We make radio-controlled toys and need a palm-sized camera quadcopter with ducted rotors for beginners aged 8 and up. They fly in living rooms and calm gardens, hit walls and furniture, and want live pictures on a phone. The craft must hold its place over the floor without constant correction, warn itself of walls ahead and to either side, and show where it is in a dim room. One flight is short, so a child's helper must be able to swap in a charged battery within seconds. It flies with our present 2.4 GHz handset, which is outside this job.

We have a toolroom, moulding presses of several sizes, die cutting, pad printing, ultrasonic welding, wire forming, light stamping, a board line and hand assembly. Our suppliers serve the toy, phone and small-appliance trades.

| Need | Target or limit |
|---|---|
| Volume | 200,000 a year |
| Size ready to fly | at most 145 x 125 x 55 mm |
| Mass with battery | at most 85 g |
| Supply | 3.7 V nominal, 18 W mean in flight |
| Flight time | 6 minutes |
| Full thrust at 3.7 V | at least 1.1 times the weight |
| Camera view | level to straight down, moved in flight |
| Battery change | no tools, pull of 3 to 10 N |
| Charging | USB-C cable, at most 2.5 hours, rooms of 10 to 35 °C |
| Obstacle sensing | ahead, left and right |
| Fall | 1 m onto a hard floor, still flies |
| Safety | EN 71-1 and EN 62115; cell not reachable without a tool |
| Factory cost | at most 13 US dollars, without handset |

## Design

**What the numbers ask**

At the 85 g limit each rotor would carry 21 g. I set a budget of 73.5 g, so that a rotor hovers with 73.5 / 4 = 18.4 g. The other load cases are a blocked propeller, a 1 m fall (0.0735 x 9.81 x 1 = 0.7 J) and a hand pulling on the battery.

**1. Four ducts with the body between them**

A square layout is narrower. With rings of 54.5 mm, stretched to the 125 mm length limit, its rotors stand 70.5 mm apart and its 44.2 mm bores 26.3 mm apart. The battery case alone is 26.6 mm wide, before any duct wall. I spread the rotors to 75.5 mm across and keep 53.5 mm fore and aft. The body lies in the middle, with the battery toward the tail against the camera in the nose. The craft measures 130 x 110 mm.

**2. Direct drive with brushed motors**

Brushless motors last longer, but need six switches each, 24 in all. The cost aim decides for coreless brushed motors of 7 x 16 mm, with one switch each and no gears.

- A hovering rotor needs about 0.72 mN·m at 34,600 rpm, an estimate to be tested.
- At 18,000 rpm a volt the motor gives 0.53 mN·m an ampere, so it takes 1.4 A. Its voltage is 34,600 / 18,000 + 1.4 x 0.58 = 2.7 V, which leaves 1.0 V at 3.7 V for climbing and for losses in pack and leads.
- Blocked, it would draw 3.7 / 0.58 = 6.4 A, or about 6 A with the resistance of its leads. The controller stops all four motors when one passes 3.5 A for 50 ms.

Propellers are 40 mm across in ducts of 44.2 mm, which leaves 2.1 mm at the tips. The blades lie wholly within the ring's height.

**3. A cell that the rotors can lift**

500 mAh at 3.7 V is 1.85 Wh, or 6.2 minutes at 18 W if emptied completely, and I expect only 5.5 to 6 in flight. A second such cell adds 12.5 g and stays under 85 g, but the estimated full thrust of 4 x 22 g would then be only 1.05 times the weight. I keep to a single cell, but of 600 mAh and 15 g: 5.5 x 600 / 500 = 6.6 minutes, or about 6.3 with the added weight. Flight time has little reserve, and stays open. At 8.5 x 22 x 37 mm the cell has a fifth more volume than the smaller one's 8 x 20 x 36 mm. It lies in its case with 0.5 mm free at each side and 1.0 mm under the boards, and the charger gives it 0.34 A.

**4. Rings as closed boxes**

A single-wall ring is simpler, but leaves nowhere for lights and leads. Here the lower frame forms a trough and the upper shell its lid. Both are ABS, with walls mostly 1.0 to 1.2 mm. The milky grey lets a light strip in each ring shine through.

Three struts carry each motor pod. Two are 1.5 mm wide. The third is 3.4 mm, with a channel of 1.6 x 1.3 mm for two 0.7 mm leads. The pods run down to the ground as feet, so no separate legs are needed.

**5. Tilting the camera inside a narrow nose**

A servo in line with the camera would make 16.9 + 16.0 = 32.9 mm before any wall, even with its shaft sunk into the camera, in a nose about 28 mm wide. I lay the servo behind the camera and join them with two gear sectors, module 0.5, 40 teeth to 24, at 16 mm centres. The servo turns 54° for the camera's 90°.

The camera needs little: 3.5 g with its centre within 5 mm of the axis is 0.17 mN·m, against 3 rated. A stalled servo gives 15 x 24 / 40 = 9 mN·m, or 1.5 N at the teeth. The journals lie half in the frame and half in the nose cowl, so the camera drops in from above. A peg stops it 4° beyond each end.

**6. A battery that slides out to the rear**

A built-in cell would ground the craft for two hours after each flight. The cased pack runs on two ledges and is held by a tooth 0.7 mm deep on a sprung tongue, 10 x 12 x 1.4 mm. Clamped rigidly, the tongue would have 2,200 x 10 x 1.4³ / (4 x 12³) = 8.7 N/mm. The roof that it grows from yields too, and I estimate 3.7 to 4.8 N/mm and a release at 4 to 8 N, before the friction of the three battery blades.

Four screws keep the cell closed. Charger and USB socket sit in the pack, so a spare charges while the other flies. A thermistor allows charging only from 8 to 44 °C.

**7. Sensing and wiring**

A downward camera holds position. Infrared emitters look left, right and ahead, and one receiver with an all-round lens under the belly serves all three. The flight board lies flat above the battery. The leads to it end in keyed plugs that go in from above while the top is open. The nose camera's flex lies in a loose fold, which pays out as it tilts. Bought modules serve for camera, video, flow sensing and servo.

**Making**

- At 200,000 a year one cavity on a 30 s cycle runs about 1,670 hours, so 16 plastic shapes (23 pieces) are injection moulded.
- ABS: frame, shell, cowl, belly cover, camera housing, bezel and battery case. The frame needs two slides, for the emitters' holes and the pods' windows, and the camera's back one, for the gear's socket.
- PP: propellers and motor caps, whose loops must stretch over barbs.
- Acetal and PA6: one gear each, so that unlike plastics run together. PA6 also for the emitter shrouds. Acrylic: lens window.
- Die cut: icon panel and two foam pads.
- Three FR4 boards, and a coiled spring for the touch key.
- 19 tapping screws, 18 of them 1.4 x 5.

**Assembly and service**

1. Build the battery, flight board, camera and belly cover as groups.
2. Drop the motors into the pods and snap on their caps; fit light strips, side emitters and battery header.
3. Pass the belly's leads up through the hatch and screw the cover on.
4. Fit flight board, servo, camera, servo gear and video module; plug everything in.
5. Press on the upper shell and drive four screws from below.
6. Slide the cowl's tongue under the shell, swing it down, and drive two screws through the belly cover.
7. Stick on the panel, press on the propellers, slide in the battery.

Propellers pull off by hand. For a motor, the cowl and then the shell come off.

**Check against the brief**

- Volume: moulding met, with 23 cavities at 1,670 hours each; the hours of hand assembly are still to be worked out.
- Size: met, 130 x 110 x 46 mm over lens and feet.
- Mass: under 85 g not shown yet. 73.5 g is a budget; heavier mouldings could bring 77.5 g. The model's pieces have to be summed, and thinned if they pass 75 g.
- Supply: 3.7 V met. 18 W just missed by estimate, and to be tested: four motors at 1.4 A x 2.7 V take 15 W, and electronics and losses about 4 W, which makes 19 W. More efficient blades or lighter mouldings must save 1 W.
- Flight time: to be tested, and missed if the mouldings come out heavy; I expect at least 6.3 minutes at 73.5 g but only 5.8 at 77.5 g, so the craft may weigh at most 75 g.
- Thrust: to be tested; 4 x 22 / 73.5 = 1.20 estimated, or 1.17 at 75 g and 1.14 at 77.5 g.
- Camera view: met, 90°.
- Battery change: no tools, met; pull to be worked out with the blades' friction, and tested; above 10 N the tooth needs a flatter flank.
- Charging: USB-C met; charging in a room at 35 °C and time to be tested, 0.6 / 0.34 = 1.8 hours plus the slow end.
- Obstacle sensing: three directions covered; range to be tested. Nothing looks aft.
- Holding place, phone pictures, lights in a dim room: flow camera, Wi-Fi module and light strips are in the model; all to be tested, the first also over plain and dim floors.
- Handset: the flight board carries a 2.4 GHz radio; the link is to be tested.
- Fall: doubtful, and to be tested. The feet pass the blow into thin struts, whose 880 mm³ of ABS take up only about 45² x 880 / (18 x 2,200) = 45 N·mm, or 0.05 J of the 0.7 J, before they yield. Unless the rings can be shown to take the rest, the struts must be deeper and the feet soft. The lens ring stands 2.5 mm ahead of the two cheeks and passes bumps to them through 3 mm journals, whose strength is to be worked out.
- Safety: cell behind screws, met; heat beside the cell missed until the battery board's copper is sized; both standards to be tested.
- Cost: not costed; parts and labour must be priced against the 13 dollars before release. Brushed motors, direct drive, bought modules and nearly one screw size serve it.

Other weak spots are mine by choice. Blades 0.8 to 1.0 mm thick fill well in the mould but cost efficiency. Brushes wear. The battery's protection switches may reach 90 °C by the end of a flight, to be measured on first articles. That is too hot beside a pouch cell: the battery board needs more copper to spread the heat, sized so that the cell stays within its maker's limit and the case is safe to hold. Motor leads are threaded by hand.

Still to be drawn into the model that follows:

- Copper for the battery's switches: holds up release.

design.py (build123d, millimetres) builds the pieces and their assembly, and ends with product, the parts list, where each made piece names the folder of its shop programs. Its other words: bodies: what moves as one, the first standing still; joins: how the copies of a body hold; joints: a tree, each at 0 in the pose drawn; after: joints that move first; holds_by: the pair that keeps a setting, or hand, or load; couples: gears, screws, belts and cables; cables: drawn only; order: each copy with the way it comes from, and how far; show: about six seconds of the product at work; comes_out: pulls right out; limbs: a latch, tab or flap that bends as part of its piece; yearly: how many are made in a year; spec: the ratings, loads, sizes and flows of such a product; turn: leaves its place by turning; drives: what moves each axis; tools: tool points with their payload; balances: it walks, flies, swims or balances. Part 1 of 3:

FILE: design.py
"""Mini ducted camera quadcopter: four direct-drive rotors in guard rings, a tilting nose camera and a slide-in battery.
The nose points to -y, the left side to +x, and the feet stand on z = 0."""
from functools import cache
from math import acos, atan2, cos, degrees, dist, pi, radians, sin, sqrt, tan

from build123d import *


WIDTH, LENGTH = 130, 110
WALL = 1.0
GAP = 0.2  # seams and slides
COVE = 0.5  # inside corners at the roots of bosses and walls
DRAFT, RIB_DRAFT, SHUT_DRAFT = 1.0, 0.6, 3.5  # on walls, on ribs, and on edges where the mould's halves shut on each other
SIDES = (1, -1)
PRESS = 0.1  # across crush ribs and flats

# Tapping screws 1.4 x 5, with two diameters of full thread in their bosses, and the servo's own 1.4 x 4
SCREW_D, SCREW_L, HORN_SCREW_L, HEAD_D, HEAD_H = 1.4, 5, 4, 2.7, 1.15
PILOT_D, PILOT_DEPTH, CLEAR_D, BOSS_D, WELL_D = 1.1, 4.6, 1.6, 3.2, 3.2
TOWER_D = WELL_D + 1.9 * WALL

# Guard rings
RING_R, DUCT_R, RING_FOOT_R = 27.25, 22.1, 24.1
ROTOR_X, ROTOR_Y = WIDTH / 2 - RING_R, 26.75
ROTORS = [(sx * ROTOR_X, sy * ROTOR_Y) for sx, sy in ((1, -1), (-1, -1), (-1, 1), (1, 1))]  # front left, front right, rear right, rear left
DECK_Z, LIP_Z, RIM_Z = 20.8, 24.3, 27.1  # underside of the frame; the shells meet at the duct's lip and at the rim
WING_WALL, RIM_LAND = 1.2, 0.45  # rims thick enough to fill and to gate
FLOOR_Z, WING_Z = DECK_Z + WALL, RIM_Z + WING_WALL
BELL_R, BLEND_R = 3.9, 7
RING_TAPER = RING_R - RING_FOOT_R
WAIST_R, ROOT_R, ROOT_Y = 2.5, 5.5, 44.4
TROUGH_Z, GUIDE_R, GUIDE_ANGLES, WAIST_GUIDE = 22.7, 23.7, (-113, -24), 93  # floor of the light strip's trough, and the ribs that it drops behind
RING_RIB_ANGLES = (-90, -40, 10, 56)  # ribs under the ring tops, which nest in the troughs
NUB_R, NUB_D, NUB_Z = 25.15, 3.2, 22.2
NUBS = [(-1, -60), (-1, 38), (1, -38), (1, 58)]  # front or rear ring, and the angle from straight outward
PEG_D, PEG_MOUTH = 1.4, 25.6
PIP_X, PIP_D = 42.5, 3.2  # dome under each waist

# Struts, pods and caps
STRUT_ANGLES = (0, 120, 240)
STRUT_W, ARM_W, STRUT_H, LEAD_WAY = 1.5, 3.4, 2.3, (1.6, 1.3)
STRUT_TOP = (16.4, 21.9)  # at the pod and at the ring
POD_R, POD_FOOT_R, POD_WIDEST, POD_TOP = 4.6, 4.4, 15.9, 17.8
FOOT_R, POD_CONE = 1.95, (1.7, 4.1)  # the foot, and the heights between which the pod's end tapers to it
POD_WINDOW_W, POD_WINDOW_Z, POD_WINDOW_R = 1.7, (5, 13.4), 3.15  # under the outer strut
PORT_W, PORT_Z, PORT_R = 3, 9, 2.5  # for the motor's plug and leads, under the wide strut
CRUSH_W, PINCH_RS = 0.5, (9, 18)  # ribs on a motor's can, and where its leads are pinched
BARB_R, BARB_W, BARB_Z = 5.15, 2.4, 15.5
CAP_WALL, CAP_HOLE, VENT_W, VENT_R, VENT_Z = 0.85, 3.2, 2.3, 2.8, 19.4
LOOP_W, LOOP_BAR, LOOP_R, LOOP_Z = 4.8, 1.0, (4.65, 5.5), (14.25, 19.3)
LOOP_FLARE = (POD_TOP - LOOP_Z[0]) * tan(radians(SHUT_DRAFT))

# Coreless motor 7 x 16 and propeller
MOTOR_D, MOTOR_L, MOTOR_Z, SHAFT_D, SHAFT_L = 7, 16, 4.7, 1.0, 7
MOTOR_TOP, MOTOR_LEAD = MOTOR_Z + MOTOR_L, 0.7  # leads of 28 AWG
PROP_Z, PROP_R, HUB_R, HUB_TOP, NECK_R, PROP_BORE = 22.2, 20, 3.4, 7.8, 1.8, 1.1
PROP_SEAT = MOTOR_TOP + SHAFT_L - PROP_Z  # the shoulder that the shaft's end stops on
BLADE = [  # radius, chord, lead and height of the leading edge, pitch angle, thickness
    (2.6, 2.6, 1.1, 4.9, 28, 1.0), (5.5, 5.4, 1.9, 5.2, 28, 0.9), (8.5, 7.4, 2.4, 5.3, 24, 0.9), (12, 7.0, 2.4, 5.1, 20, 0.85), (16, 5.0, 1.9, 4.8, 16, 0.85), (PROP_R, 2.0, 1.0, 4.4, 12, 0.8)]
AEROFOIL = [(0, 0), (0.06, 0.65), (0.2, 1), (0.5, 1), (0.75, 0.85), (1, 0)]  # share of the chord, and of the full thickness there; thick enough to fill
BLADE_EDGE, BLADE_CAMBER = 0.25, 0.04  # land at the leading and trailing edges; camber as a share of the chord
PROP_ANGLES = (41, 124, 35, 154)

# Fuselage: y, half width and height of the knee, half width and height of the crease, height of the crown
FUSELAGE = [(-57, 13.5, 26, 12.9, 42.7, 45.2), (-44, 13.8, 26, 12.8, 43.2, 45.7), (-28, 14.4, 26, 12.1, 43.2, 45.5), (-12, 15.5, 26, 10.7, 42.8, 44.5),
            (1, 15.7, 26, 10.5, 41.1, 42.7), (14, 15.4, 26, 10.2, 39.0, 40.5), (28, 14.9, 26.2, 9.6, 36.2, 37.6), (41, 14.5, 26.6, 8.9, 33.6, 34.8), (57, 14.2, 26.9, 8.0, 30.4, 31.3)]
# Nose cowl, from the seam forward and down round the cheeks: y, z and half width of the crease, the angle that the roof faces there and its crown's rise,
# half width and depth of the chamfer's outer edge, half width and y of the side's foot. Behind the notch the chamfer lies flush in the side.
NOSE_FOOT_Z = 22
NOSE = [(-10, 42.55, 10.65, 0, 1.7, 12.4, 5.9, 16.7, -10), (-18, 43.3, 10.7, 0, 1.65, 12.1, 5.6, 16.0, -18), (-25, 43.7, 10.7, 0, 1.6, 12.2, 5.0, 15.2, -25),
        (-32, 43.9, 10.7, 0, 1.55, 12.6, 3.6, 14.5, -31), (-39, 43.75, 10.5, 3, 1.3, 12.65, 2.3, 14.2, -36), (-46, 43.25, 10.3, 8, 0.9, 12.6, 1.8, 14.0, -40),
        (-50, 42.3, 10.1, 28, 0.7, 12.65, 1.8, 13.95, -42), (-52.1, 40.3, 10.0, 59, 0.5, 12.75, 1.8, 13.9, -43), (-53.05, 37, 10.0, 83, 0.4, 12.85, 1.85, 13.85, -44),
        (-53.3, 30, 10.0, 89, 0.4, 13.1, 1.9, 13.8, -45.5), (-53.45, NOSE_FOOT_Z, 10.0, 90, 0.4, 13.35, 1.9, 13.75, -47)]
TAIL_Y, TAIL_X, SKIRT_Z = 51.0, 8.3, 23.4
TAIL_CURVE = [(TAIL_Y, 19, 0), (TAIL_Y - 0.1, 29, 0.4), (49.6, 33.6, 1.2), (35, 37.1, 1.1)]  # Bezier points of the tail's profile, and how far each falls toward the sides
SEAM_Y, SEAM_KNEE, SEAM_FOOT_Y, SILL_Z, CHEEK_Z, CHEEK_Y = -11.6, (-12.1, 30.4), -19.4, 28.4, 25.5, -49.6
TOE, TOE_R, TOE_LEAN, SOLE = (-52.6, 24.5), 3.4, 14, [(9.4, 24.3), (14.6, 27.9)]  # the cheek's foot: its corner in the side view, and its bevel in the front view
NOTCH_X, NOTCH_Y, JAW_X = 8.95, -35.9, 12.1
SLIT_X, SLIT_W, SLIT_L = 4.1, 0.5, 3.2
PANEL, PANEL_T, PANEL_R, PANEL_Y, PANEL_SLOPE, PAD_RIM = (9.6, 14.5), 0.3, 0.5, 6.2, 9.3, 1.3
BUTTON_Y, BUTTON_D, BUTTON_SLOPE, GROOVE = 28.7, 4.7, 12.3, 0.6
TOUCH_D, TOUCH_WIRE, TOUCH_SEAT, TOUCH_FREE = 5, 0.3, 35.8, 10  # the touch key's spring
ROOT_NICK = (0.9, 3.2)  # in each cheek, over the ring's root
COWL_TONGUE = (5, 1.4)
CHIN = [(-20, 5.2), (-32, 15.3), (-40.8, DECK_Z)]  # side view of the belly cover's front
BELLY_Z, BELLY_X, BELLY_FOOT_X, BELLY_R = CHIN[0][1], 13.6, 12.4, 2.2

# Camera; its own z runs forward from the pivot
PIVOT_Y, PIVOT_Z, JOURNAL_D = -43.5, 33.7, 3
CAMERA_W, CAMERA_H, CAMERA_CORNER, CAMERA_WALL = 16.9, 17.8, 2.8, 1.2
KEY = 2.0  # square drive of the gear
BEARING_X = NOTCH_X + 2 * WALL  # the right cheek is doubled, and runs on unbroken behind the stop peg's recess
STOP_R, STOP_D, STOP_L, OVERRUN = 6.6, 2.6, 1.3, 4  # stop peg, and the degrees it leaves free beyond each end of the tilt
CAMERA_BACK, CAMERA_SEAM, CAMERA_BROW, CAMERA_FRONT = -7.3, 1.9, 7.2, 10
BEZEL_R, BEZEL_Z, SPIGOT_R, WINDOW_R = 8.3, LENGTH - ROTOR_Y - RING_R + PIVOT_Y, 5.5, 3.7
DOME_RISE, DOME_T, ACRYLIC_INDEX = 0.55, 1.1, 1.49
WINDOW_FLAT = WINDOW_R + 0.1  # on its flange, leaves room for the gate's vestige
CAMERA_SCREWS = [(-5.0, 5.6), (5.0, -5.6)]
FLEX_HOLE, SENSOR_BOARD = (5.5, 4), (14.1, 7.6, 0.8)

# Tilt drive
MODULE, CAMERA_TEETH, SERVO_TEETH, BACKLASH, MESH_ANGLE, TILT = 0.5, 24, 40, 0.15, -13, 90
GEAR_X, GEAR_W = 10.25, 1.1
CENTRES = MODULE * (CAMERA_TEETH + SERVO_TEETH) / 2
SERVO_Y, SERVO_Z = PIVOT_Y + CENTRES * cos(radians(MESH_ANGLE)), PIVOT_Z + CENTRES * sin(radians(MESH_ANGLE))
SERVO_W, SERVO_L, SERVO_X, SERVO_NOSE, SPLINE_D, SPLINE_FLAT = 6.2, 13.5, (-7.6, 7.2), 8.4, 2.9, 1.0
SERVO_TOP, SPLINE_END = SERVO_Z + SERVO_W / 2, GEAR_X - 0.1
BAY_Y = SERVO_Y - SERVO_W / 2 - 0.1 - WALL  # back of the camera's bay

# Battery pack
PACK_Y, PACK_SPLIT, PACK_SHOULDER, PACK_TOP = (-6.3, 50.3), 18.3, DECK_Z - GAP, SKIRT_Z - GAP
PACK_LEAN, PACK_CORNER, STEP_Y = 3.8, (5.5, 5.1), 42.9
RAIL_X, TONGUE_Y, TONGUE_Z = 9.8, -10.3, 13.3
TAB_X, TAB_L, TAB_Z, TAB_YS = 11.4, 4, FLOOR_Z + 0.1, (3.5, 38.5)
LEDGE_Y, LEAD_IN = (TAB_YS[0] - TAB_L / 2 - 0.5, TAB_YS[1] + TAB_L / 2 + 0.5), (1, 0.6)  # the frame's two ledges, and the ramp on each ledge and each tab
PACK_SCREWS = [(s * x, y) for x, y in ((11.0, -2.7), (8.3, 45.6)) for s in SIDES]
LABEL, LABEL_Y, DIMPLE_YS, LAMP_AT = (15, 23), 16.5, (1.7, 32.5), (4.2, -2.8)
DIMPLE_D, DIMPLE_DEPTH = 1.9, 0.75
GRIP_YS, PAD_FEET = (-3.4, -0.8, 1.8), (7, 38)
CELL, CELL_Y, CELL_PLAY, CELL_PAD = (22, 37, 8.5), 22.5, 0.6, (16, 20, 2)
PACK_BOARD_X, PACK_BOARD_Y, PACK_BOARD_Z, PACK_BOARD_R, PACK_PEG_HOLE = 8.6, (TONGUE_Y + 0.1, 19.5), 15.7, 0.6, 1.2
BATTERY_BOARD_X = (-PACK_BOARD_X, -0.9)  # two boards lie side by side: protection behind the blades, and the charger behind the USB socket
CHARGE_BOARD_X = (BATTERY_BOARD_X[1] + GAP, PACK_BOARD_X)
PIN_TAIL, CLAMP_Y, BLADE_CLAMP_X = 1.0, -4.65, -6.2  # solder tails under the boards, and the ribs that clamp each behind its socket
PACK_PEGS, PACK_POSTS = [[(s * 6.8, y) for s in SIDES] for y in (2.7, 4.8)]
CELL_TABS, CELL_LANDS = (-4.2, -1.2), [(-2.7, -3.4), (-2.95, -1.0)]  # plus and minus
CHARGE_OUT, CHARGE_IN = [(7.4, 15.5), (7.4, 13)], [(-2.1, 18.2), (-7.3, 18.2)]  # lands of the two leads between the boards
BEAD_D, BEAD_X, BEAD_Z = 2, 2.2, 9  # thermistor on the cell's front
BEAD_LANDS = [(BEAD_X + s * 0.7, 3.3) for s in SIDES]
USB_AT, USB, USB_H, USB_LEG_HOLE = (4.0, -6.9), (8.94, 3.26), 6.5, 0.7  # USB Type-C receptacle
USB_LEGS = [(USB_AT[0] + u * 2.9, USB_AT[1] + v * 1.1) for u in SIDES for v in SIDES]
BLADE_X, BLADE_PITCH, BLADE_SOCKET, BLADE_PIN_Y = -5, 2, (6.8, 4.2, 6), -6.7
BLADE_PINS = [(BLADE_X + k * BLADE_PITCH, BLADE_PIN_Y) for k in (1, 0, -1)]  # plus, and two for minus

# Boards, sensors and fastenings inside
BOARD_T, BOARD_X, BOARD_Y, BOARD_Z, BOARD_R = 0.8, 10.5, (-10.5, 37.5), 27.8, 1.5
BOARD_TOP = BOARD_Z + BOARD_T
BOARD_SCREWS = [(s * 7.9, y) for y in (-7.6, 33.6) for s in SIDES]
WEB_SCREWS, TAIL_SCREWS = [(s * 19.5, 0) for s in SIDES], [(s * 6, 40.2) for s in SIDES]
WEB_SEAT, TAIL_SEAT = DECK_Z + 1.2, SKIRT_Z + 1.5
COWL_SCREWS, COWL_SEAT = [(s * 6.3, -20.6) for s in SIDES], 36.5
BELLY_SCREWS, BELLY_SEAT = [(s * 9.3, -17.4) for s in SIDES], 14.5
CHANNEL_X, ROOF_RIB_X, ROOF_RIB_Z = TAB_X + 0.3, 3, 26.2
LATCH, DETENT, DETENT_FLANKS = (10, 12, 1.4), 0.7, (56, 40)  # the tongue; how deep its tooth stands in the pack, and the slopes that hold and that lead in
LATCH_ROOT = DIMPLE_YS[1] - LATCH[1]
VIDEO, VIDEO_Y = (18, 18), -16
HATCH_X, HATCH_Y = (0.4, 7.9), (-15.2, -11.6)  # wide enough to pass a plug
HEADER_Y, HEADER_Z, HEADER_SPIGOT = (-15.6, -10.6), 16.8, 6
LEAD_HOLE_X, LEAD_HOLE, LEAD_HOLE_R = 24.3, (3.2, 9.2), 27.4  # in each web, for two motors' plugs
FLOW_Y, FLOW_Z, FLOW_W, FLOW_H, FLOW_WINDOW = -21.5, 10.6, 6.5, 3.6, (4.6, 3.6)
RECEIVER_Y, RECEIVER_Z, RECEIVER, RECEIVER_LENS = -14.6, BELLY_Z + WALL, (5, 4, 3), (3.8, 3)  # its lens stands 2 below the belly
EYE_Z, EYE_D, EYE_X = 24.2, 4.6, (40.2, 47.6)  # obstacle emitters in the waists
CHIN_EYE_Y, CHIN_EYE_Z = FLOW_Y - FLOW_W / 2 - 2.1, 16.2  # and one in the chin, which looks ahead
CRADLE_X, CRADLE_W, CRADLE_FOOT_W = (43.5, 47), 6.2, 10  # under each waist's emitter; its foot runs into both troughs' floors
STRIP_R, STRIP_H, STRIP_ARC, STRIP_MIDDLE, STRIP_LEDS = DUCT_R + WALL + 0.1, 1.5, 230, 11, 9
AERIAL_AT, BARO_AT, BARO_FOAM, BARO_SEAT_D, FOAM_R = (5.5, 29.5), (-6.5, 21.5), (5, 5, 3), 3.6, 1
BARO_FOAM_Z = BOARD_TOP + 0.5  # half way down the barometer's case
PIN_PITCH, PIN_HOLE, SOCKET_H, PLUG_H, PLUG_DEEP = 1.25, 0.6, 4.2, 5.2, 2.2
CONNECTORS = {"motor": (2, 2, 0.8), **{f"{ways}-way": (ways, PIN_PITCH, PIN_HOLE) for ways in (2, 3, 4)}}  # ways, pitch and hole
POWER_AT, POWER_PITCH, POWER_HOLE, POWER_H, POWER_DEEP = (-1.7, -5.7), 2, 1.1, 6.4, 2.8
SOCKETS = {  # connector, place and angle
    "motor 1": ("motor", (6.9, -1.9), 90), "motor 2": ("motor", (-6.9, -1.9), -90), "motor 3": ("motor", (-6.9, 4.7), -90), "motor 4": ("motor", (6.9, 4.7), 90),
    "eye left": ("2-way", (7.6, 10.4), 90), "eye right": ("2-way", (-7.6, 10.4), -90), "lights left": ("2-way", (7.6, 15), 90), "lights right": ("2-way", (-7.6, 15), -90),
    "eye front": ("2-way", (2.2, 3.8), 0), "servo": ("3-way", (3.4, -6.6), 90), "receiver": ("3-way", (2.2, -0.8), 90), "video": ("4-way", (-2.2, 0.7), 90)}
FORK_X, FORK_Z, FORK_TOP, FORK_SLOT = 15, 24.7, 26.3, 1.3
FORK_YS = [SOCKETS[name][1][1] for name in ("motor 1", "motor 4", "eye left")]


# ---------------------------------------------------------------- shapes that several pieces use

def polar(r, angle, centre=(0, 0)):
    return centre[0] + r * cos(radians(angle)), centre[1] + r * sin(radians(angle))


def span(middle, size):
    return middle - size / 2, middle + size / 2


def outline(points):
    """A face through the points (u, v); a third number rounds that corner."""
    with BuildSketch() as sketch:
        with BuildLine():
            Polyline(*[p[:2] for p in points], close=True)
        make_face()
        for u, v, r in (p for p in points if len(p) > 2):
            fillet(sketch.vertices().sort_by_distance((u, v, 0))[0], r)
    return sketch.face()


def block(x, y, z, draft=0.0, r=0.0):
    """A block between two x and two y at the first z, drafted inward toward the second z, with corners of radius r."""
    lean = abs(z[1] - z[0]) * tan(radians(draft))
    with BuildPart() as part:
        for level, less in zip(z, (0, lean)):
            with BuildSketch(Plane.XY.offset(level)), Locations((sum(x) / 2, sum(y) / 2)):
                size = abs(x[1] - x[0]) - 2 * less, abs(y[1] - y[0]) - 2 * less
                RectangleRounded(*size, r - less) if r else Rectangle(*size)
        loft(ruled=True)
    return part.solid()


def post(at, z, d, draft=DRAFT):
    """A round post or core pin of diameter d at the first z, drafted inward toward the second."""
    high = abs(z[1] - z[0])
    plane = Plane((*at, z[0]), x_dir=(0.6, 0.8, 0), z_dir=(0, 0, z[1] - z[0]))
    return Solid.make_cone(d / 2, d / 2 - high * tan(radians(draft)), high, plane) if draft else Solid.make_cylinder(d / 2, high, plane)


def rod(y, z, x, d):
    """A cylinder along x."""
    return Solid.make_cylinder(d / 2, abs(x[1] - x[0]), Plane((min(x), y, z), x_dir=(0, 1, 0), z_dir=(1, 0, 0)))


def turned(profile, at=(0, 0), seam=30):
    """The profile [(r, z), ...] revolved about an upright axis."""
    return Solid.revolve(Plane.XZ * outline(profile), 360, Axis.Z).rotate(Axis.Z, seam).translate((*at, 0))


def across(profile, x):
    """The side view [(y, z), ...] extruded between two x."""
    return Solid.extrude(Plane.YZ.offset(x[0]) * outline(profile), (x[1] - x[0], 0, 0))


def along(profile, y):
    """The front view [(x, z), ...] extruded between two y."""
    return Solid.extrude(Plane.XZ.offset(-y[0]) * outline(profile), (0, y[1] - y[0], 0))


def lofted(faces):
    return Solid.make_loft([face.outer_wire() for face in faces], ruled=True)


def both(*shapes):
    """The shapes on the left side and their mirror images on the right."""
    return [*shapes, *(shape.mirror(Plane.YZ) for shape in shapes)]


def around(shape, angles):
    return [shape.rotate(Axis.Z, angle) for angle in angles]


def pilot(at, z, way, depth=PILOT_DEPTH):
    """The hole that a tapping screw enters at height z, going up (1) or down (-1), with its lead-in."""
    r = PILOT_D / 2
    return turned([(0, z - way), (r + 0.2, z - way), (r + 0.2, z), (r, z + way * 0.3), (r, z + way * depth), (0, z + way * depth)], at)


def well(at, seat, mouth):
    """The counterbore for a screw's head, from its mouth down to the seat, and the clearance hole beyond."""
    way, r = (1 if seat > mouth else -1), WELL_D / 2
    wide = r + abs(seat - mouth) * tan(radians(RIB_DRAFT))
    return turned([(0, mouth), (wide, mouth), (r, seat), (CLEAR_D / 2, seat), (CLEAR_D / 2, seat + way * (WALL + 0.1)), (0, seat + way * (WALL + 0.1))], at)


def tower(at, seat, root):
    """The boss round such a counterbore."""
    return post(at, (seat + (WALL if seat > root else -WALL), root), TOWER_D, -RIB_DRAFT)


def coved_post(at, z, d, draft=DRAFT):
    """A boss of diameter d at the first z, which widens toward the wall at the second and runs into it with a cove."""
    (top, root), r = z, d / 2 + abs(z[1] - z[0]) * tan(radians(draft))
    sunk = root + (0.3 if root > top else -0.3)
    return turned([(0, top), (d / 2, top), (r, root, COVE), (r + COVE + 0.05, root), (r + COVE + 0.05, sunk), (0, sunk)], at)


def coved_block(x, y, top):
    """A drafted block that stands on the frame's floor, and runs into it with a cove."""
    with BuildPart() as part:
        add(block(x, y, (top, FLOOR_Z - 0.2), -RIB_DRAFT))
        add(block(*[(low - 1.5 * COVE, high + 1.5 * COVE) for low, high in (x, y)], (FLOOR_Z, FLOOR_Z - 0.3)))
        fillet(part.edges(Select.NEW), COVE)
    return part.solid()


def roof_z(y):
    """Height of the fuselage's crown."""
    a, b = next((a, b) for a, b in zip(FUSELAGE, FUSELAGE[1:]) if b[0] >= y)
    return a[5] + (b[5] - a[5]) * (y - a[0]) / (b[0] - a[0])


def on_roof(y, slope, above=0.0):
    return Plane((0, y, roof_z(y) + above), x_dir=(1, 0, 0), z_dir=(0, sin(radians(slope)), cos(radians(slope))))


PANEL_PLANE = on_roof(PANEL_Y, PANEL_SLOPE, 0.15)
STOP_AT = polar(STOP_R, 180 + TILT / 2)  # on the camera: below and behind the pivot
NUB_PLACES = [polar(NUB_R, angle, (ROTOR_X, end * ROTOR_Y)) for end, angle in NUBS]  # on the left side


# ---------------------------------------------------------------- the skin

@cache
def fuselage(inset=0.0):
    """The fuselage's skin, or a face that lies so far inside it, with square ends."""
    with BuildPart() as part:
        for y, knee_x, knee_z, crease_x, crease_z, crown_z in FUSELAGE:
            lean = atan2(knee_x - crease_x, crease_z - knee_z)
            drop = 1.06 * inset
            knee = knee_x - inset, knee_z - inset * tan(lean / 2)
            crease = crease_x + drop * tan(lean) - inset / cos(lean), crease_z - drop
            foot = knee[0] + 0.2, 17 - inset
            with BuildSketch(Plane.XZ.offset(-y)):
                with BuildLine():
                    Polyline(crease, knee, foot, *[(-u, v) for u, v in (foot, knee, crease)])
                    ThreePointArc((-crease[0], crease[1]), (0, crown_z - drop), crease)
                make_face()
        loft()
    return part.solid()


def tail_section(x, ahead, inset):
    curve = [(y - ahead - inset * (1.1 - 0.1 * k), z - inset * 0.36 * k - (fall if x else 0)) for k, (y, z, fall) in enumerate(TAIL_CURVE)]
    with BuildSketch(Plane.YZ.offset(x)) as section:
        with BuildLine():
            Bezier(*curve)
            Polyline(curve[-1], (curve[-1][0] - 4, 50), (20, 50), (20, curve[0][1]), curve[0])
        make_face()
    return section.sketch.face()


@cache
def tail_form(inset=0.0):
    """All that lies ahead of the tail, which is rounded in the side view, crowned like the roof, and cut at both corners."""
    right, left = [tail_section(s * (TAIL_X - 0.4 * inset), 0.5, inset) for s in (-1, 1)]
    with BuildPart() as part:
        loft([right, tail_section(0, 0, inset), left])
        for side, x in ((right, -18), (left, 18)):
            loft([side, tail_section(x, 7 + 0.3 * inset, inset)], ruled=True)
    return part.solid()


def tail(inset=0.0):
    return fuselage(inset) & tail_form(inset)


def tail_crest(inset=0.0):
    """What the tail's curve takes off the roof."""
    return block((-10.4, 10.4), (34, 60), (WING_Z + 0.5, 45)) - tail_form(inset)


def eased(rows, parts=4):
    """More rows between the given ones, on curves that pass through them and never overshoot."""
    steps = [dist(a[:2], b[:2]) for a, b in zip(rows, rows[1:])]
    rates = [[(v - u) / step for u, v in zip(a, b)] for a, b, step in zip(rows, rows[1:], steps)]
    slopes = [rates[0], *([2 * p * q / (p + q) if p * q > 0 else 0 for p, q in zip(a, b)] for a, b in zip(rates, rates[1:])), rates[-1]]
    return [*([a + t * t * (3 - 2 * t) * (b - a) + t * (1 - t) * step * ((1 - t) * p - t * q) for a, b, p, q in zip(*rows[k:k + 2], *slopes[k:k + 2])]
              for k, step in enumerate(steps) for t in (n / parts for n in range(parts))), rows[-1]]


def mitre(corner, before, after, inset):
    """A section's corner (x, height), moved inward between two faces that fall outward at those angles."""
    return polar(inset / cos((after - before) / 2), 270 - degrees(before + after) / 2, corner)


def nose_section(row, inset):
    y, z, crease_x, facing, rise, edge_x, deep, foot_x, foot_y = row
    side = dist((y, z), (foot_y, NOSE_FOOT_Z)) - deep
    roof, bevel, wall = 2 * atan2(rise, crease_x), atan2(deep, edge_x - crease_x), atan2(side, foot_x - edge_x)
    crown, crease, edge = [(x, *polar(high, 90 + facing, (y, z))) for x, high in ((0, rise - inset), mitre((crease_x, 0), roof, bevel, inset), mitre((edge_x, -deep), bevel, wall, inset))]
    left = [crease, edge, (foot_x - inset / sin(wall), foot_y, NOSE_FOOT_Z)]
    right = [(-x, *rest) for x, *rest in left[::-1]]
    with BuildLine() as section:
        Polyline(*left, *right)
        ThreePointArc(right[-1], crown, crease)
    return section.wire()


@cache
def nose(inset=0.0):
    """The front of the fuselage: a crowned roof between two creases, and a chamfer that rises out of each side beside the notch and wraps round the cheek."""
    with BuildPart() as part:
        add(Solid.make_loft([nose_section(row, inset) for row in eased(NOSE)]))
    return part.solid()


def clover(z, inset=0.0):
    """The plan of the four rings, their waists and their roots."""
    centre, ring, root, waist = Vector(ROTOR_X, ROTOR_Y), RING_R - inset, ROOT_R + inset, WAIST_R + inset
    root_at = Vector(ROTOR_X - sqrt((RING_R + ROOT_R) ** 2 - (ROOT_Y + ROOT_R - ROTOR_Y) ** 2), ROOT_Y + ROOT_R)
    waist_at = Vector(ROTOR_X + sqrt((RING_R + WAIST_R) ** 2 - ROTOR_Y ** 2), 0)
    a, b, c = root_at - Vector(0, root), centre + (root_at - centre).normalized() * ring, centre + (waist_at - centre).normalized() * ring
    with BuildSketch(Plane.XY.offset(z)) as plan:
        with BuildLine():
            for sx in SIDES:
                for sy in SIDES:
                    p, q, r, crest = [(sx * v.X, sy * v.Y) for v in (a, b, c, centre + Vector(ring, 0))]
                    RadiusArc(p, q, -sx * sy * root)
                    ThreePointArc(q, crest, r)
                ThreePointArc((sx * c.X, c.Y), (sx * (waist_at.X - waist), 0), (sx * c.X, -c.Y))
                Line((a.X, sx * a.Y), (-a.X, sx * a.Y))
        make_face()
    return plan.sketch.face()


def ring_cone(z, inset=0.0):
    """The outside of the rings between two heights."""
    return lofted([clover(level, inset + RING_TAPER * (RIM_Z - level) / (RIM_Z - DECK_Z)) for level in z])


def trough_r(z):
    """Radius of the inside of a ring's outer wall."""
    return RING_R - 1.05 * WALL - RING_TAPER * (RIM_Z - z) / (RIM_Z - DECK_Z)


@cache
def wing(inset=0.0):
    """A slab with the four bell mouths."""
    with BuildPart() as part:
        add(block((-80, 80), (-56, 56), (20, WING_Z - inset)))
        add(both(*[Solid.make_cylinder(DUCT_R + inset, 11, Plane((ROTOR_X, end * ROTOR_Y, 19))) for end in SIDES]), mode=Mode.SUBTRACT)
        fillet(part.edges().filter_by(GeomType.CIRCLE).group_by(Axis.Z)[-1], BELL_R - inset)
    return part.solid()


def cowl_side(gap):
    """What the nose cowl takes of the fuselage in the side view, less the seam's gap."""
    y, z = SEAM_KNEE
    return [(-60, SILL_Z), (SEAM_FOOT_Y - gap, SILL_Z), (y - gap, z + gap / 3), (y - gap + (50 - z) * tan(radians(SHUT_DRAFT)), 50), (-60, 50)]


# ---------------------------------------------------------------- airframe

def tail_skirt(lift=0.0):
    """What the tail takes of the side view, down to the edge of its skirt."""
    return [(ROOT_Y + 0.3, SKIRT_Z + lift), (60, SKIRT_Z + lift), (61, RIM_Z + lift), (61, 50), (ROOT_Y, 50), (ROOT_Y, RIM_Z + lift)]


def blend_hollows():
    return both(along([(12.4, 31), (16.4, RIM_Z - 0.2), (12.4, RIM_Z - 0.2)], (-8, 9)))


def make_upper_shell():
    """Canopy and ring tops. Like the frame, it is moulded in a milky grey that the ring lights shine through. The power key senses a finger through the roof."""
    with BuildPart() as shell:
        add([wing(), fuselage()])
        roots = [e for e in shell.edges().filter_by(GeomType.BSPLINE) if e.length < 60 and 11 < abs(e.center().X) < 16 and LIP_Z < e.center().Z < WING_Z + 0.1 and -55 < e.center().Y < 55]
        fillet(roots, BLEND_R)
        add(Solid.extrude(clover(LIP_Z), (0, 0, 30)), mode=Mode.INTERSECT)
        add([tail_crest(), wing(WING_WALL), fuselage(WALL) - tail_crest(WALL)], mode=Mode.SUBTRACT)
        add((tail() - tail(WALL)) & across(tail_skirt(), (-20, 20)))
        add(across(cowl_side(0), (-30, 30)), mode=Mode.SUBTRACT)
        # broken rim, and a hollow under the blend
        rim = lofted([clover(WING_Z - 0.3, -0.05), clover(WING_Z + 0.05, 0.35)])
        add([band - rim for band in both(block((20.5, 70), (-60, 60), (WING_Z - 0.3, WING_Z + 0.05)))], mode=Mode.SUBTRACT)
        add(blend_hollows(), mode=Mode.SUBTRACT)
        # pad and recess for the icon panel
        pad = [span(0, size + 2 * PAD_RIM - 0.3) for size in PANEL]
        add(PANEL_PLANE * block(*pad, (PANEL_T, -0.95), -16, 1.2))
        add(PANEL_PLANE * block(*[span(0, size + GAP) for size in PANEL], (0, 1), -12, 0.6), mode=Mode.SUBTRACT)
        # power key: the groove that marks it, and under the roof the seat and spigot for its spring
        add(post((0, BUTTON_Y), (TOUCH_SEAT, 40), TOUCH_D + 0.6, -5) & fuselage(WALL / 2))
        add(post((0, BUTTON_Y), (TOUCH_SEAT, TOUCH_SEAT - 0.3), TOUCH_D - 2 * TOUCH_WIRE - GAP, 30))
        with BuildSketch(on_roof(BUTTON_Y, BUTTON_SLOPE, -0.3)):
            Circle(BUTTON_D / 2)
            Circle(BUTTON_D / 2 - GROOVE, mode=Mode.SUBTRACT)
            with Locations((0, -BUTTON_D / 2)):
                Rectangle(4 * GROOVE, BUTTON_D / 2, mode=Mode.SUBTRACT)
            with Locations((0, -BUTTON_D / 4)):
                Rectangle(GROOVE, BUTTON_D / 2 + GROOVE)
            Circle(GROOVE + 0.1)
        extrude(amount=1, dir=(0, 0, 1), mode=Mode.SUBTRACT)
        # ribs that centre each ring top in its trough and keep the light strip down
        foot = TROUGH_Z + STRIP_H + GAP
        rib = [(DUCT_R + 0.7, foot), (trough_r(foot) - 0.1, foot), (trough_r(RIM_Z) - 0.08, RIM_Z + 0.05), (trough_r(RIM_Z) - 0.08, RIM_Z + 0.5), (DUCT_R + 1.6, RIM_Z - 0.4)]
        add([copy for shape in around(along(rib, span(0, 0.9)), RING_RIB_ANGLES) for copy in at_rotors(shape)])
        # seat for the barometer's foam, pegs and screw bosses
        seat, tail_foot, web_foot = BARO_FOAM_Z + BARO_FOAM[2], TAIL_SEAT + WALL, WEB_SEAT + WALL
        add([post(BARO_AT, (seat, 40), BARO_SEAT_D, -RIB_DRAFT) & fuselage(WALL / 2), *[post(at, (tail_foot, 40), BOSS_D, -DRAFT) & tail(WALL / 2) for at in TAIL_SCREWS]])
        fillet(shell.edges(Select.NEW), COVE)
        add(post(BARO_AT, (seat, roof_z(BARO_AT[1]) - 2.2), BARO_SEAT_D - 2 * 0.9), mode=Mode.SUBTRACT)
        add([coved_post(at, (web_foot, RIM_Z), BOSS_D) for at in WEB_SCREWS])
        add([*[pilot(at, web_foot, 1) for at in WEB_SCREWS], *[pilot(at, tail_foot, 1, 7) for at in TAIL_SCREWS]], mode=Mode.SUBTRACT)
        tip, r = NUB_Z + 0.1, PEG_D / 2
        add(both(*[turned([(0, tip), (r - 0.2, tip), (r, tip + 0.3), (r, PEG_MOUTH), (r + 0.06, RIM_Z + 0.35), (0, RIM_Z + 0.35)], at) for at in NUB_PLACES]))
    return shell.part


def stop_window(way):
    """The stop peg's blind recess in the right cheek: up (1) into the cowl, or down (-1) into the frame."""
    near, reach = polar(STOP_R, TILT / 2 + OVERRUN)
    y = PIVOT_Y + near - STOP_D / 2 - GAP, PIVOT_Y + STOP_R + STOP_D / 2 + 2 * GAP
    return block((-CAMERA_W / 2 - STOP_L - GAP, 1 - CAMERA_W / 2), y, (PIVOT_Z + way * (reach + STOP_D / 2), PIVOT_Z - way * 0.1), -RIB_DRAFT)


def journal_bores():
    return rod(PIVOT_Y, PIVOT_Z, (-BEARING_X - 2 * GAP, GEAR_X + GAP), JOURNAL_D + GAP)


def cheek_foot():
    """The lower edge of the cowl's cheeks in the side view, back to the nick over the ring's root."""
    root = -ROOT_Y - GAP
    return [polar(10, 90 + TOE_LEAN, TOE), (*TOE, TOE_R), (root - 0.4, TOE[1]), (root, SILL_Z + ROOT_NICK[1]), (root + 0.3, SILL_Z + ROOT_NICK[1]), (root + ROOT_NICK[0], SILL_Z)]


def cheek_wall(less=0.0):
    """The side view of the cheeks' inner walls, which close on the frame's saddles."""
    lean = tan(radians(SHUT_DRAFT))
    front, rear = CHEEK_Y - 0.1 - less, NOTCH_Y - 1.6 - less
    return [(-70, 20), (front - lean * (PIVOT_Z - 20), 20), (front, PIVOT_Z), (rear, PIVOT_Z), (rear + lean * (60 - PIVOT_Z), 60), (-70, 60)]


def cheek_soles(lift=0.0):
    """What the bevel under each cheek takes away."""
    (x0, z0), (x1, z1) = SOLE
    return both(along([(x0, 20), (x0, z0 + lift), (x1, z1 + lift), (40, z1 + lift), (40, 20)], (-70, -ROOT_Y + 2)))


def make_nose_cowl():
    """Covers the nose, closes the camera's two bearings, stops its downward tilt, and keeps its gear, the servo and the video module in place."""
    side = [*cheek_foot(), *cowl_side(GAP)[1:]]
    with BuildPart() as inside:
        add(both(block((8, NOTCH_X + WALL + 0.15), (-56, NOTCH_Y), (47, 24), RIB_DRAFT) & across(cheek_wall(), (0, 15))))
        add(block((-BEARING_X, -NOTCH_X - 0.5), (PIVOT_Y - JOURNAL_D, NOTCH_Y - 1.5), (PIVOT_Z, 47), -RIB_DRAFT))
        add([post(at, (COWL_SEAT + WALL, 47), BOSS_D, -DRAFT) for at in COWL_SCREWS])
        add(both(block(span(4.2, 0.9), (BAY_Y + 0.6, SERVO_Y + 2.5), (SERVO_TOP + GAP, 47), -RIB_DRAFT)))
        add(both(block(span(6.5, 0.9), span(VIDEO_Y, 2.4), (FLOOR_Z + VIDEO[1] + GAP, 47), -RIB_DRAFT)))
        keeper = GEAR_X + GEAR_W + GAP
        add(along([(keeper - 0.12, 47), (keeper, PIVOT_Z - 1.5), (keeper + 1.2, PIVOT_Z - 4), (15, PIVOT_Z - 4), (15, 47)], span(PIVOT_Y, 2.4)) & block((10, 16), span(PIVOT_Y, 0.9), (20, 47), -RIB_DRAFT))
        add(nose(WALL / 2), mode=Mode.INTERSECT)
    with BuildPart() as cowl:
        add(nose())
        add(across(side, (-30, 30)), mode=Mode.INTERSECT)
        add(nose(WALL), mode=Mode.SUBTRACT)
        add(inside.part & across(side, (-30, 30)))
        add(cheek_soles(), mode=Mode.SUBTRACT)
        add(block(span(0, 2 * NOTCH_X), (-70, NOTCH_Y - 0.1), (PIVOT_Z, 48), -RIB_DRAFT, 0.8), mode=Mode.SUBTRACT)
        add(block(span(0, 2 * NOTCH_X), (-70, -40), (PIVOT_Z, 20), RIB_DRAFT), mode=Mode.SUBTRACT)
        add([journal_bores(), stop_window(1)], mode=Mode.SUBTRACT)
        add([pilot(at, COWL_SEAT + WALL, 1, 6.2) for at in COWL_SCREWS], mode=Mode.SUBTRACT)
        # the tab between two slits; its tongue slides under the canopy before the nose is swung down
        add(both(block(span(SLIT_X, SLIT_W), (SEAM_Y - SLIT_L, SEAM_Y + 2), (42, 47))), mode=Mode.SUBTRACT)
        edge, under = SEAM_Y + 0.15, roof_z(SEAM_Y) - 1.3
        tip = edge + COWL_TONGUE[1]
        add(across([(edge - 1.6, under + 0.7), (edge, under + 0.7), (edge, under), (tip, under - 0.25), (tip, under - 1.2), (edge - 0.8, under - 1.2)], span(0, COWL_TONGUE[0])))
    return cowl.part


def strut_z(r):
    """Height of a strut's top at that distance from the rotor's axis."""
    return STRUT_TOP[0] + (STRUT_TOP[1] - STRUT_TOP[0]) * (r - POD_R) / (DUCT_R - POD_R)


def pod_window(reach=POD_R + 1):
    """The narrow window that faces outward and cools the can."""
    return Plane.YZ * block(span(0, POD_WINDOW_W), POD_WINDOW_Z, (POD_WINDOW_R, reach), -DRAFT, 0.3)


def lead_port():
    # open downward at the foot of the pod's inner side, and through the ledge to the hollow under the can
    return block((PORT_R, POD_R + 1), span(0, PORT_W), (PORT_Z, 1), -SHUT_DRAFT).rotate(Axis.Z, STRUT_ANGLES[1])


@cache
def pod():
    """The front left motor's cup, which ends in a cone and a foot, with its barbs and three struts; the wide one is a channel for the leads."""
    inner, outer, bore, (tip, shoulder) = MOTOR_D / 2 + 0.4, DUCT_R + 1.2, MOTOR_D / 2 + 0.02, POD_CONE
    with BuildPart() as part:
        add(turned([(0, 0), (FOOT_R - 0.5, 0, 1.4), (FOOT_R, tip, 1.6), (POD_FOOT_R, shoulder, 1.2), (POD_R, POD_WIDEST), (POD_R, POD_TOP), (0, POD_TOP)]))
        beam = [(inner, strut_z(inner)), (DUCT_R + 0.3, strut_z(DUCT_R + 0.3)), (outer, DECK_Z + 0.3), (outer - 0.3, strut_z(outer) - STRUT_H), (inner, strut_z(inner) - STRUT_H)]
        for angle, width in zip(STRUT_ANGLES, (STRUT_W, ARM_W, STRUT_W)):
            flare = Plane.XY.offset(DECK_Z + 0.1) * outline([(DUCT_R - 1.8, 0), (DUCT_R + 0.3, -width / 2 - 1.6), (DUCT_R + 0.3, width / 2 + 1.6)])
            add([shape.rotate(Axis.Z, angle) for shape in (along(beam, span(0, width)), Solid.extrude(flare, (0, 0, 0.9)))])
        barb = turned([(4, BARB_Z), (BARB_R, BARB_Z), (BARB_R, POD_WIDEST + 0.1), (POD_R - 0.1, POD_TOP - 0.4), (4, POD_TOP - 0.4)]) & block((0, 8), span(0, BARB_W), (10, 20))
        add(around(barb, [angle + 60 for angle in STRUT_ANGLES]))
        hollow = [(0, WALL), (FOOT_R - 1.3, WALL), (FOOT_R - 0.95, tip + 0.5), (bore - 0.6, shoulder), (bore - 0.55, MOTOR_Z), (bore, MOTOR_Z)]
        add(turned([*hollow, (bore + 0.15, POD_TOP + 0.1), (0, POD_TOP + 0.1)]), mode=Mode.SUBTRACT)
        add([pod_window(), lead_port()], mode=Mode.SUBTRACT)
        roof = STRUT_H - LEAD_WAY[1]
        way = [(POD_R + 0.05, 10), (POD_R + 0.1, strut_z(POD_R) - roof), (DUCT_R - 0.3, DECK_Z), (outer + 1, DECK_Z), (outer + 1, 10)]
        pinches = [post((r, s * (MOTOR_LEAD + 0.45)), (strut_z(r), 10), 1.0, 0) for r in PINCH_RS for s in SIDES]
        add(along(way, span(0, LEAD_WAY[0])).cut(*pinches).rotate(Axis.Z, STRUT_ANGLES[1]), mode=Mode.SUBTRACT)
        # three ribs guide the can, and are crushed at its foot so that it can't turn
        can = MOTOR_D / 2
        rib = [(can - PRESS / 2, MOTOR_Z), (can - PRESS / 2, MOTOR_Z + 2), (can + 0.01, MOTOR_Z + 3), (can + 0.1, POD_TOP - 1), (can + 0.3, POD_TOP - 0.2), (can + 0.3, MOTOR_Z)]
        add(around(along(rib, (-1, 1)) & block((0, POD_R), span(0, CRUSH_W), (POD_TOP, MOTOR_Z - 1), -RIB_DRAFT), [angle + 60 for angle in STRUT_ANGLES]))
    return part.solid()


def at_rotors(shape):
    """What is drawn about the front left rotor, mirrored to all four."""
    front = shape.translate((ROTOR_X, -ROTOR_Y, 0))
    return both(front, front.mirror(Plane.XZ))


def ledge_windows(foot=FLOOR_Z):
    return both(block((RAIL_X + GAP, CHANNEL_X), LEDGE_Y, (foot, SKIRT_Z + 1.5)))


def ledge():
    """The left one of the two unbroken ledges that the pack's tabs run on; its rear end leads in from below and from the side."""
    (front, rear), (long, high), inner, outer = LEDGE_Y, LEAD_IN, RAIL_X + GAP, CHANNEL_X + 0.5
    plan = outline([(inner, front), (outer, front), (outer, rear), (inner + high, rear), (inner, rear - long)])
    return across([(front, DECK_Z), (rear, DECK_Z), (rear, FLOOR_Z - high), (rear - long, FLOOR_Z), (front, FLOOR_Z)], (0, 20)) & Solid.extrude(plan, (0, 0, 30))


def detent():
    """The tooth under the tongue: steep toward the nose, where it holds the pack, and gentle toward the tail."""
    holds, leads = [1 / tan(radians(flank)) for flank in DETENT_FLANKS]
    with BuildPart() as tooth:
        for z in (PACK_TOP - DETENT, SKIRT_Z + 0.1):
            front, rear = -DIMPLE_D / 2 + holds * (PACK_TOP - z) + 0.03, DIMPLE_D / 2 - leads * (PACK_TOP - z) - 0.03
            with BuildSketch(Plane.XY.offset(z)), Locations((0, DIMPLE_YS[1] + (front + rear) / 2)):
                Circle((rear - front) / 2)
        loft(ruled=True)
    return tooth.solid()


def trough_rib(angle, wide, top, free=False):
    """A rib or boss in the front left ring's trough, which leaves a slot for the light strip and leads it in. Its back leans into the outer wall, or has draft if it stands free."""
    head, foot = (GUIDE_R + WALL, GUIDE_R + WALL + 0.05) if free else (max(trough_r(top), GUIDE_R + 0.6) + 0.4, GUIDE_R + 0.6)
    side = [(GUIDE_R - 0.05, FLOOR_Z - 0.3), (GUIDE_R, top - 0.3), (GUIDE_R + 0.2, top), (head, top), (foot, FLOOR_Z - 0.3)]
    return along(side, span(0, wide)).rotate(Axis.Z, angle)


def peg_socket():
    """Six drafted flats, tightest at the peg's tip."""
    with BuildPart() as socket:
        for z in (DECK_Z, PEG_MOUTH):
            with BuildSketch(Plane.XY.offset(z)):
                RegularPolygon((PEG_D - PRESS) / 2 + (z - NUB_Z - 0.4) * tan(radians(RIB_DRAFT)), 6, major_radius=False)
        loft(ruled=True)
    return socket.solid()


def lead_fork(y):
    """A fork on the deck that grips the leads on their way to the plugs, clear of the web's screw and of the canopy."""
    slot, half = FORK_SLOT / 2, FORK_SLOT / 2 + 1.1
    side = [(slot, FORK_Z - MOTOR_LEAD / 2), (slot, FORK_TOP - 0.5), (slot + 0.4, FORK_TOP), (half, FORK_TOP), (half + 0.1, FLOOR_Z - 0.3)]
    return across([(y + u, z) for u, z in side + [(-u, z) for u, z in side[::-1]]], (0, 30)) & block(span(FORK_X, 0.9), span(y, 8), (FORK_TOP, DECK_Z), -RIB_DRAFT)


def camera_bay():
    return block(span(0, 2 * NOTCH_X), (-60, BAY_Y), (PIVOT_Z + 0.1, DECK_Z - 3), RIB_DRAFT)

def make_lower_frame():
    """Ring troughs, struts, pods, the battery's slide, the camera's saddles and the seats of all that lies inside."""
    with BuildPart() as room:
        add(ring_cone((FLOOR_Z, RIM_Z + 0.2), 1.05 * WALL))
        add(block((-JAW_X, JAW_X), (-55, -40), (CHEEK_Z + WALL, 30)))
        add(at_rotors(turned([(0, DECK_Z), (RING_FOOT_R + 0.3, DECK_Z), (RING_FOOT_R + 0.25, TROUGH_Z), (DUCT_R + WALL, TROUGH_Z), (DUCT_R + WALL, LIP_Z), (0, LIP_Z)])), mode=Mode.SUBTRACT)
    with BuildPart() as frame:
        add(lofted([clover(DECK_Z, RING_TAPER), clover(RIM_Z - RIM_LAND), clover(RIM_Z)]))
        add(block((-JAW_X, JAW_X), (CHEEK_Y, -41), (CHEEK_Z, CHEEK_Z + WALL)))  # closes the cheeks from below
        add(block((-14.3, 14.3), (41, ROOT_Y - 0.1), (RIM_Z, SKIRT_Z), DRAFT))
        add(both(*[post(at, (RIM_Z - 1.1, NUB_Z), NUB_D, 2) for at in NUB_PLACES]))
        add(room.part, mode=Mode.SUBTRACT)
        add(at_rotors(post((0, 0), (LIP_Z + 0.1, DECK_Z - 1), 2 * DUCT_R)), mode=Mode.SUBTRACT)
        add(at_rotors(pod()))
        # guides for the light strips, and bosses with six-sided sockets whose flats the round pegs crush
        add([copy for angle in (*GUIDE_ANGLES, WAIST_GUIDE) for copy in at_rotors(trough_rib(angle, 0.9, LIP_Z, free=angle == WAIST_GUIDE))])
        add(both(*[trough_rib(angle, NUB_D - GAP, PEG_MOUTH).translate((ROTOR_X, end * ROTOR_Y, 0)) for end, angle in NUBS]))
        add(both(*[turned([(0, PEG_MOUTH - 0.5), (PEG_D / 2 - 0.2, PEG_MOUTH - 0.5), (PEG_D / 2 + 0.2, PEG_MOUTH + 0.05), (PEG_D / 2 + 0.22, RIM_Z), (0, RIM_Z)], at) for at in NUB_PLACES]), mode=Mode.SUBTRACT)
        add(both(*[peg_socket().translate((*at, 0)) for at in NUB_PLACES]), mode=Mode.SUBTRACT)
        # waists: a dome below, and a cradle, stop and hole for the obstacle emitter
        add(both(turned([(0, DECK_Z - 1.3), (PIP_D / 2 - 0.1, DECK_Z - 1.3, 1.2), (PIP_D / 2, DECK_Z + 0.3), (0, DECK_Z + 0.3)], (PIP_X, 0))))
        cradle = block(CRADLE_X, span(0, CRADLE_W), (FLOOR_Z - 0.3, EYE_Z)) + block((CRADLE_X[0], EYE_X[1]), span(0, CRADLE_FOOT_W), (FLOOR_Z - 0.3, TROUGH_Z))
        add(both(cradle & ring_cone((DECK_Z, RIM_Z), 0.5)))
        add(both(block((EYE_X[0] - 2, EYE_X[0] - 1), (-1.2, 1.2), (FLOOR_Z - 0.3, EYE_Z - 1))))
        add(both(rod(0, EYE_Z, (43, 60), EYE_D)), mode=Mode.SUBTRACT)
        add(both(block(span(LEAD_HOLE_X, LEAD_HOLE[0]), span(0, LEAD_HOLE[1]), (DECK_Z - 0.1, FLOOR_Z + 0.1), r=0.8)), mode=Mode.SUBTRACT)
        add(both(*[lead_fork(y) for y in FORK_YS]))
        # battery slide with two ledges and a ribbed roof, and a detent on a tongue that lets go at 4 to 8 N
        add(block(span(0, 2 * (CHANNEL_X + WALL)), (TONGUE_Y - GAP - WALL, 43), (FLOOR_Z - 0.3, SKIRT_Z + WALL)) & ring_cone((DECK_Z, RIM_Z), 0.5))
        add(block(span(0, 2 * CHANNEL_X), (TONGUE_Y - GAP, 60), (DECK_Z - 0.1, SKIRT_Z)), mode=Mode.SUBTRACT)
        add(ledge_windows(), mode=Mode.SUBTRACT)
        add(both(ledge()))
        (rib_x, rib_y), ribs, tip = BOARD_SCREWS[0], (ROOF_RIB_Z, SKIRT_Z + 0.5), DIMPLE_YS[1] + 1.5
        add([*both(block(span(rib_x, WALL), (rib_y, TAIL_SCREWS[0][1]), ribs, -DRAFT), block(span(ROOF_RIB_X, WALL), (rib_y, LATCH_ROOT - 0.5), ribs, -DRAFT)),
             block(span(0, 2 * rib_x), (LATCH_ROOT - 1.2, LATCH_ROOT - 0.1), ribs, -DRAFT)])
        add(block(span(0, LATCH[0] + 1), (LATCH_ROOT - 0.5, tip + 0.5), (SKIRT_Z + 0.5, SKIRT_Z + LATCH[2])))
        with BuildSketch(Plane.XY.offset(SKIRT_Z - 0.1)):
            with Locations((0, LATCH_ROOT)):
                Rectangle(LATCH[0] + 2, tip + 1 - LATCH_ROOT, align=(Align.CENTER, Align.MIN))
                Rectangle(LATCH[0], tip - LATCH_ROOT, align=(Align.CENTER, Align.MIN), mode=Mode.SUBTRACT)
        extrude(amount=LATCH[2] + 0.2, mode=Mode.SUBTRACT)
        add(detent())
        # camera bay with its saddles, and the servo's pocket
        walls = coved_block((-BEARING_X, NOTCH_X + WALL), (CHEEK_Y + 0.25, BAY_Y + WALL), PIVOT_Z)
        add(walls & across([(CHEEK_Y, 40), (CHEEK_Y, CHEEK_Z + 0.5), (-43, CHEEK_Z + 0.5), (-41, DECK_Z + 0.4), (-25, DECK_Z + 0.4), (-25, 29), (BAY_Y - 1, 29), (BAY_Y - 2, 40)], (-20, 20)))
        pocket, foot = ((SERVO_X[0] - 0.1, SERVO_X[1] + 0.1), span(SERVO_Y, SERVO_W + GAP)), SERVO_TOP - SERVO_L
        add(coved_block((pocket[0][0] - WALL, pocket[0][1] + WALL), (BAY_Y + 0.3, pocket[1][1] + WALL), 26.5))
        add(block((pocket[0][0] - WALL, pocket[0][1] + WALL), (BAY_Y + 0.15, pocket[1][1] + WALL), (DECK_Z + 0.3, foot - WALL)))
        add([block(span(x, 2.2), (pocket[1][1] + 0.5, y), (26.4, FLOOR_Z - 0.3), -RIB_DRAFT) for x, y in COWL_SCREWS])
        add(block(*pocket, (foot, 30), -RIB_DRAFT), mode=Mode.SUBTRACT)
        add([camera_bay(), rod(PIVOT_Y, PIVOT_Z, (GEAR_X - GAP, GEAR_X + GEAR_W + GAP), MODULE * (CAMERA_TEETH + 2) + 2 * GAP)], mode=Mode.SUBTRACT)
        add([journal_bores(), stop_window(-1)], mode=Mode.SUBTRACT)
        # guides for the video module, windows for the blade header and the belly's cables
        guide = coved_block((VIDEO[0] / 2 - 0.9, VIDEO[0] / 2 + 1.2), span(VIDEO_Y, 3), 29)
        add(both(guide - block((0, VIDEO[0] / 2 + 0.1), span(VIDEO_Y, BOARD_T + GAP), (FLOOR_Z, 30), -RIB_DRAFT)))
        add(block(HATCH_X, HATCH_Y, (DECK_Z - 0.1, FLOOR_Z + 0.1), r=0.8), mode=Mode.SUBTRACT)
        add(block(span(BLADE_X, HEADER_SPIGOT), HATCH_Y, (DECK_Z - 0.1, FLOOR_Z + 0.1)), mode=Mode.SUBTRACT)
        add(both(block(span(BELLY_X - WALL - 0.75, 0.9), (-14.6, -11), (DECK_Z + 0.3, DECK_Z - 1.5))))  # locate the belly cover
        # screw bosses
        for places, seat, mouth in ((WEB_SCREWS, WEB_SEAT, DECK_Z), (TAIL_SCREWS, TAIL_SEAT, SKIRT_Z), (COWL_SCREWS, COWL_SEAT, DECK_Z)):
            add([coved_post(at, (seat + WALL, mouth + WALL), TOWER_D, RIB_DRAFT) for at in places])
            add([well(at, seat, mouth - 0.1) for at in places], mode=Mode.SUBTRACT)
        for places, top, root, way in ((BOARD_SCREWS, BOARD_Z, SKIRT_Z + WALL, -1), (BELLY_SCREWS, BELLY_SEAT + WALL, DECK_Z, 1)):
            add([coved_post(at, (top, root), BOSS_D) for at in places])
            add([pilot(at, top, way) for at in places], mode=Mode.SUBTRACT)
        add([post(at, (SKIRT_Z - 0.1, SKIRT_Z + 0.5), PILOT_D, 0) for at in BOARD_SCREWS], mode=Mode.SUBTRACT)
    return frame.part


@cache
def belly(inset=0.0):
    """The outside of the belly cover, run on above the frame's underside."""
    (y0, z0), (y1, z1), (y2, z2) = CHIN
    top, rear = DECK_Z + 2 + inset, PACK_Y[0] - GAP - inset
    side = [(rear - 0.2, z0 + inset), (y0 + 0.36 * inset, z0 + inset, 6.5 - inset), (y1 + 0.55 * inset, z1 + 0.85 * inset, 12 + inset),
            (y2 + (y2 - y1) * (top - z2 - 1.13 * inset) / (z2 - z1), top), (rear, top)]
    flare = (BELLY_X - 0.1 - BELLY_FOOT_X) / (DECK_Z - BELLY_Z)
    with BuildPart() as part:
        add(across(side, (-20, 20)))
        add(along([(s * (BELLY_FOOT_X - inset + flare * (z - BELLY_Z)), z) for s, z in ((1, 0), (1, 30), (-1, 30), (-1, 0))], (-60, 0)), mode=Mode.INTERSECT)
        fillet([e for e in part.edges() if abs(e.center().X) > 5 and e.center().Z < top - 0.1 and e.center().Y < rear - 1], BELLY_R - inset)
    return part.solid()


def belly_bay():
    return block(span(0, 2 * NOTCH_X - 0.2), (-60, BAY_Y - 1.2), (DECK_Z + 0.5, 8), -DRAFT)


def tongue_notch():
    return block(span(0, 2 * (RAIL_X + GAP)), (PACK_Y[0] - 2, PACK_Y[0] - GAP), (TONGUE_Z - GAP, DECK_Z + 1), -SHUT_DRAFT)


def chin_eye_hole():
    return Solid.make_cylinder(EYE_D / 2, 30, Plane((0, CHIN_EYE_Y - 0.5, CHIN_EYE_Z), x_dir=(1, 0, 0), z_dir=(0, -1, 0)))


def make_belly_cover():
    """Chin and front belly. The flow camera looks down through the chin and an infrared emitter ahead; the receiver's lens stands out below, and sees all round."""
    with BuildPart() as inside:
        add(block(span(0, 2 * (NOTCH_X + WALL) - 0.1), (-60, BAY_Y + WALL - 1.1), (DECK_Z, 8), -DRAFT))
        add([tower(at, BELLY_SEAT, 4) for at in BELLY_SCREWS])
        add(both(block((BELLY_SCREWS[0][0], 15), span(BELLY_SCREWS[0][1], 3.6), (BELLY_SEAT + 0.5, 4), -RIB_DRAFT)))
        add(block(span(0, FLOW_W + 2.2), span(FLOW_Y, FLOW_W + 2.2), (FLOW_Z + 2, 4), -RIB_DRAFT))
        add(block(span(0, RECEIVER[0] + 2.2), (FLOW_Y + FLOW_W / 2 + 0.5, RECEIVER_Y + RECEIVER[1] / 2 + 1.1), (RECEIVER_Z + 2, 4), -DRAFT))
        add(block(span(0, 3), (CHIN_EYE_Y + 1, FLOW_Y - FLOW_W / 2 - 0.15), (CHIN_EYE_Z - 1, FLOW_Z + 1)))  # the emitter's stop and cradle
        add(block(span(0, EYE_D + 2), span(CHIN_EYE_Y - 1.6, 1), (CHIN_EYE_Z, 8), -RIB_DRAFT))
        add(block(span(BLADE_X - 2, 0.9), span(sum(HEADER_Y) / 2, 3), (HEADER_Z - GAP, 4), -RIB_DRAFT))  # keeps the blade header in its window
        add(belly(WALL / 2), mode=Mode.INTERSECT)
    with BuildPart() as cover:
        add(belly())
        add(belly(WALL), mode=Mode.SUBTRACT)
        add(inside.part)
        split(bisect_by=Plane.XY.offset(DECK_Z), keep=Keep.BOTTOM)
        add([belly_bay(), tongue_notch(), chin_eye_hole()], mode=Mode.SUBTRACT)
        add([well(at, BELLY_SEAT, 4) for at in BELLY_SCREWS], mode=Mode.SUBTRACT)
        add([post(at, (4, 10), WELL_D, 0) for at in COWL_SCREWS], mode=Mode.SUBTRACT)  # let a driver through to the cowl's screws
        add(block(span(0, RECEIVER[0] + GAP), span(RECEIVER_Y, RECEIVER[1] + GAP), (RECEIVER_Z, RECEIVER_Z + 3), -DRAFT), mode=Mode.SUBTRACT)
        lens = (RECEIVER_LENS[0] + GAP) / 2
        add(turned([(0, 4), (2.9, 4), (2.9, BELLY_Z), (lens, RECEIVER_Z - 0.5), (lens, RECEIVER_Z + 0.1), (0, RECEIVER_Z + 0.1)], (0, RECEIVER_Y)), mode=Mode.SUBTRACT)
        add(block(span(0, FLOW_W + GAP), span(FLOW_Y, FLOW_W + GAP), (FLOW_Z, FLOW_Z + 2.5)), mode=Mode.SUBTRACT)
        add(block(span(0, FLOW_WINDOW[0]), span(FLOW_Y, FLOW_WINDOW[1]), (FLOW_Z + 0.1, 4), -3, 0.8), mode=Mode.SUBTRACT)
    return cover.part


def make_icon_panel():
    with BuildPart() as panel:
        with BuildSketch():
            RectangleRounded(*PANEL, PANEL_R)
        extrude(amount=PANEL_T)
    return panel.part
